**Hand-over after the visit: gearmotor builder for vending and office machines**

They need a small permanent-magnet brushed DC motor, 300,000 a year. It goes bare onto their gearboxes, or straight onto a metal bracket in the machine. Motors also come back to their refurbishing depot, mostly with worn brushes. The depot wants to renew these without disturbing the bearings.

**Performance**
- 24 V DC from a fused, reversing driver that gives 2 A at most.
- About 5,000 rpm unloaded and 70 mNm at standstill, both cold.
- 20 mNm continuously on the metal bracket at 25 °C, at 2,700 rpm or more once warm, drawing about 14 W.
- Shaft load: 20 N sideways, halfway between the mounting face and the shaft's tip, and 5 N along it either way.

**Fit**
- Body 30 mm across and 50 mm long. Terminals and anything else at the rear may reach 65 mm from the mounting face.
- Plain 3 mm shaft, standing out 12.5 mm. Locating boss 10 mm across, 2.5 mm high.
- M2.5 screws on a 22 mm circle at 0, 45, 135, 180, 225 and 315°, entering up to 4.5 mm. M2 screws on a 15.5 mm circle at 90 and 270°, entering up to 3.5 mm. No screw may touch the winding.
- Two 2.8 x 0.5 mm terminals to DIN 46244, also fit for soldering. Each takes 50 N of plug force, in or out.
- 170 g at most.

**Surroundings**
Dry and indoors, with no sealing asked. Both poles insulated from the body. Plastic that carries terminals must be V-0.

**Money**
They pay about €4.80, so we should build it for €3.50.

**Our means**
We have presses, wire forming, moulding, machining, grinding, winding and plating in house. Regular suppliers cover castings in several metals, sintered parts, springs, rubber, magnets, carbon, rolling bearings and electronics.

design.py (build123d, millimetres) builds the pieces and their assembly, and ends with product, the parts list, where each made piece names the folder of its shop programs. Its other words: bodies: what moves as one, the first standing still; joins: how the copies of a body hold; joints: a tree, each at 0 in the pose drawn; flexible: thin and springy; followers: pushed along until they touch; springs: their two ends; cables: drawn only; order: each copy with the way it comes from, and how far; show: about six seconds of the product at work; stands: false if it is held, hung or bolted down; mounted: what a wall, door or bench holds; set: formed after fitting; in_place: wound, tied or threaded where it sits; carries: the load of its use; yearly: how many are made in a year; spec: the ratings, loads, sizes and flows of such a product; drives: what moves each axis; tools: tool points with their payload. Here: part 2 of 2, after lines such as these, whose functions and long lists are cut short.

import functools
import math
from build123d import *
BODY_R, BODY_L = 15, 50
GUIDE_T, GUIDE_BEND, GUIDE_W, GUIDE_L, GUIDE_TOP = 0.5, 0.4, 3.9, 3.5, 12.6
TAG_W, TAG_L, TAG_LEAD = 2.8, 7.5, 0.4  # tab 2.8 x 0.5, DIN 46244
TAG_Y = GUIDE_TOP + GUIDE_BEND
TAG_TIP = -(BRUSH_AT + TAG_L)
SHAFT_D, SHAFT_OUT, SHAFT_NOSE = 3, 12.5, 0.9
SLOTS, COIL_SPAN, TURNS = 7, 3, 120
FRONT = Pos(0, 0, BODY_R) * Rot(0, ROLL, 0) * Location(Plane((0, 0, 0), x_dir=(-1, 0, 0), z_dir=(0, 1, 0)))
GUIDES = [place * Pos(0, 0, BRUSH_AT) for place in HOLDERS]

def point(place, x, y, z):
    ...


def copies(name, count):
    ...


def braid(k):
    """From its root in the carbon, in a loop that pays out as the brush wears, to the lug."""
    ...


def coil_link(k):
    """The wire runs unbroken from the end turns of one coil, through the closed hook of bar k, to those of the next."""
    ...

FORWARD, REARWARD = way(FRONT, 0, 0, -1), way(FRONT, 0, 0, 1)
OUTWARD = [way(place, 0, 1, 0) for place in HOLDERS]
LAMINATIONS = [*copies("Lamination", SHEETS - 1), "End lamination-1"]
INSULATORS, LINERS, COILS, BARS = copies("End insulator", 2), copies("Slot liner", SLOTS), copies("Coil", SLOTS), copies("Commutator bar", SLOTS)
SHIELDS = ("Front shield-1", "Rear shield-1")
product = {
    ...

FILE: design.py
    # Supply: one rail, 24 V DC, 0.57 A rated and 1.7 A at stall, from the host's fused, current-limited H-bridge to the two tags.
    # Circuit: tag and guide 1, braid, brush 1, bar, both halves of the ring of seven coils, bar, brush 2, braid, guide and tag 2.
    # The braids are spot-welded to their lugs. An electrode presses each hook shut and burns the enamel off the wire in it.
    # The motor has no brake, encoder, sensor or board; the host stops it by opening or shorting the tags.
    "cables": [braid(0), braid(1), *[coil_link(k) for k in range(SLOTS)]],
    "order": [
        # The die stacks and locks the sheets as it blanks them; the stack is then pressed on in one stroke
        {"group": "stack", "steps": [{"put": LAMINATIONS[-1:]}, *[{"put": [name], "from": FORWARD, "travel": 2} for name in LAMINATIONS[-2::-1]]]},
        # The commutator comes in one piece: its maker moulds the hub round the dovetails
        {"group": "commutator", "steps": [{"put": ["Commutator hub-1"]}, *[{"put": [name], "from": REARWARD, "travel": 10} for name in BARS]]},
        {"group": "armature", "steps": [
            {"put": ["Shaft-1"]},
            {"put": ["@stack"], "from": REARWARD, "travel": 45},
            {"put": ["End insulator-1"], "from": FORWARD, "travel": 28},
            {"put": ["End insulator-2"], "from": REARWARD, "travel": 25},
            {"put": LINERS, "from": FORWARD, "travel": 24},
            {"put": ["@commutator"], "from": REARWARD, "travel": 20},
            # Fused and varnished, the armature is balanced, and its track skimmed on its own journals by 0.02 more, which isn't drawn
            *[{"put": [name], "in_place": "wound"} for name in COILS],
            {"put": ["Oil slinger-1"], "from": REARWARD, "travel": 10},
            {"put": ["Spacer-1"], "from": FORWARD, "travel": 22},
            {"put": ["Spacer-2"], "from": REARWARD, "travel": 10},
            {"put": ["Thrust washer-1"], "from": FORWARD, "travel": 20},
            {"put": ["Thrust washer-2"], "from": REARWARD, "travel": 10}]},
        *[{"group": group, "steps": [{"put": [SHIELDS[k]]}, *[{"put": [f"{name}-{k + 1}"], "from": inward, "travel": 25} for name in ("Bearing", "Oil felt", "Bearing spring")]]}
          for k, (group, inward) in enumerate((("front end", REARWARD), ("rear end", FORWARD)))],
        *[{"group": f"brush gear {k + 1}", "steps": [
            {"put": [f"Brush holder-{k + 1}"]},
            {"put": [f"Brush guide-{k + 1}"], "from": FORWARD, "travel": 24},
            {"put": [f"Brush-{k + 1}"], "from": OUTWARD[k], "travel": 14},
            {"put": [f"Brush spring-{k + 1}"], "from": OUTWARD[k], "travel": 8}]} for k in (0, 1)],
        {"put": ["Tube-1"]},
        {"put": ["@front end"], "from": FORWARD, "travel": 12},
        {"put": copies("Magnet", 2), "from": REARWARD, "travel": 30},
        {"put": ["Magnet spring-1"], "from": REARWARD, "travel": 30},
        {"put": ["@armature"], "from": REARWARD, "travel": 52},
        # The bays are still empty: a finger reaches through each and backs the bridge while its ears are spread
        {"put": ["@rear end"], "from": REARWARD, "travel": 25},
        *[{"put": [f"@brush gear {k + 1}"], "from": OUTWARD[k], "travel": 16} for k in (0, 1)],
    ],
    "show": [{"move": {"rotor": 1440}, "seconds": 3, "steady": True}, {"move": {"rotor": 0}, "seconds": 3, "steady": True}],
    "carries": [{"on": ["Shaft-1"], "newtons": 20}],
    "stands": False,
    "mounted": ["Front shield-1"],
    "spec": {"size": [2 * BODY_R, SHAFT_OUT + BODY_L + TAG_L, 2 * BODY_R], "grams": 148, "volts": 24, "watts": 14, "mates": [["Front shield-1", "PCD 22"]],
             "loads": [{"on": "Shaft-1", "newtons": 5, "way": REARWARD, "at": point(FRONT, 0, 0, -SHAFT_OUT)}, {"joint": "rotor", "newton_metres": 0.07},
                       {"on": "Brush guide-1", "newtons": 50, "way": REARWARD, "at": point(GUIDES[0], 0, TAG_Y + GUIDE_T / 2, TAG_TIP + 1)}]},
}
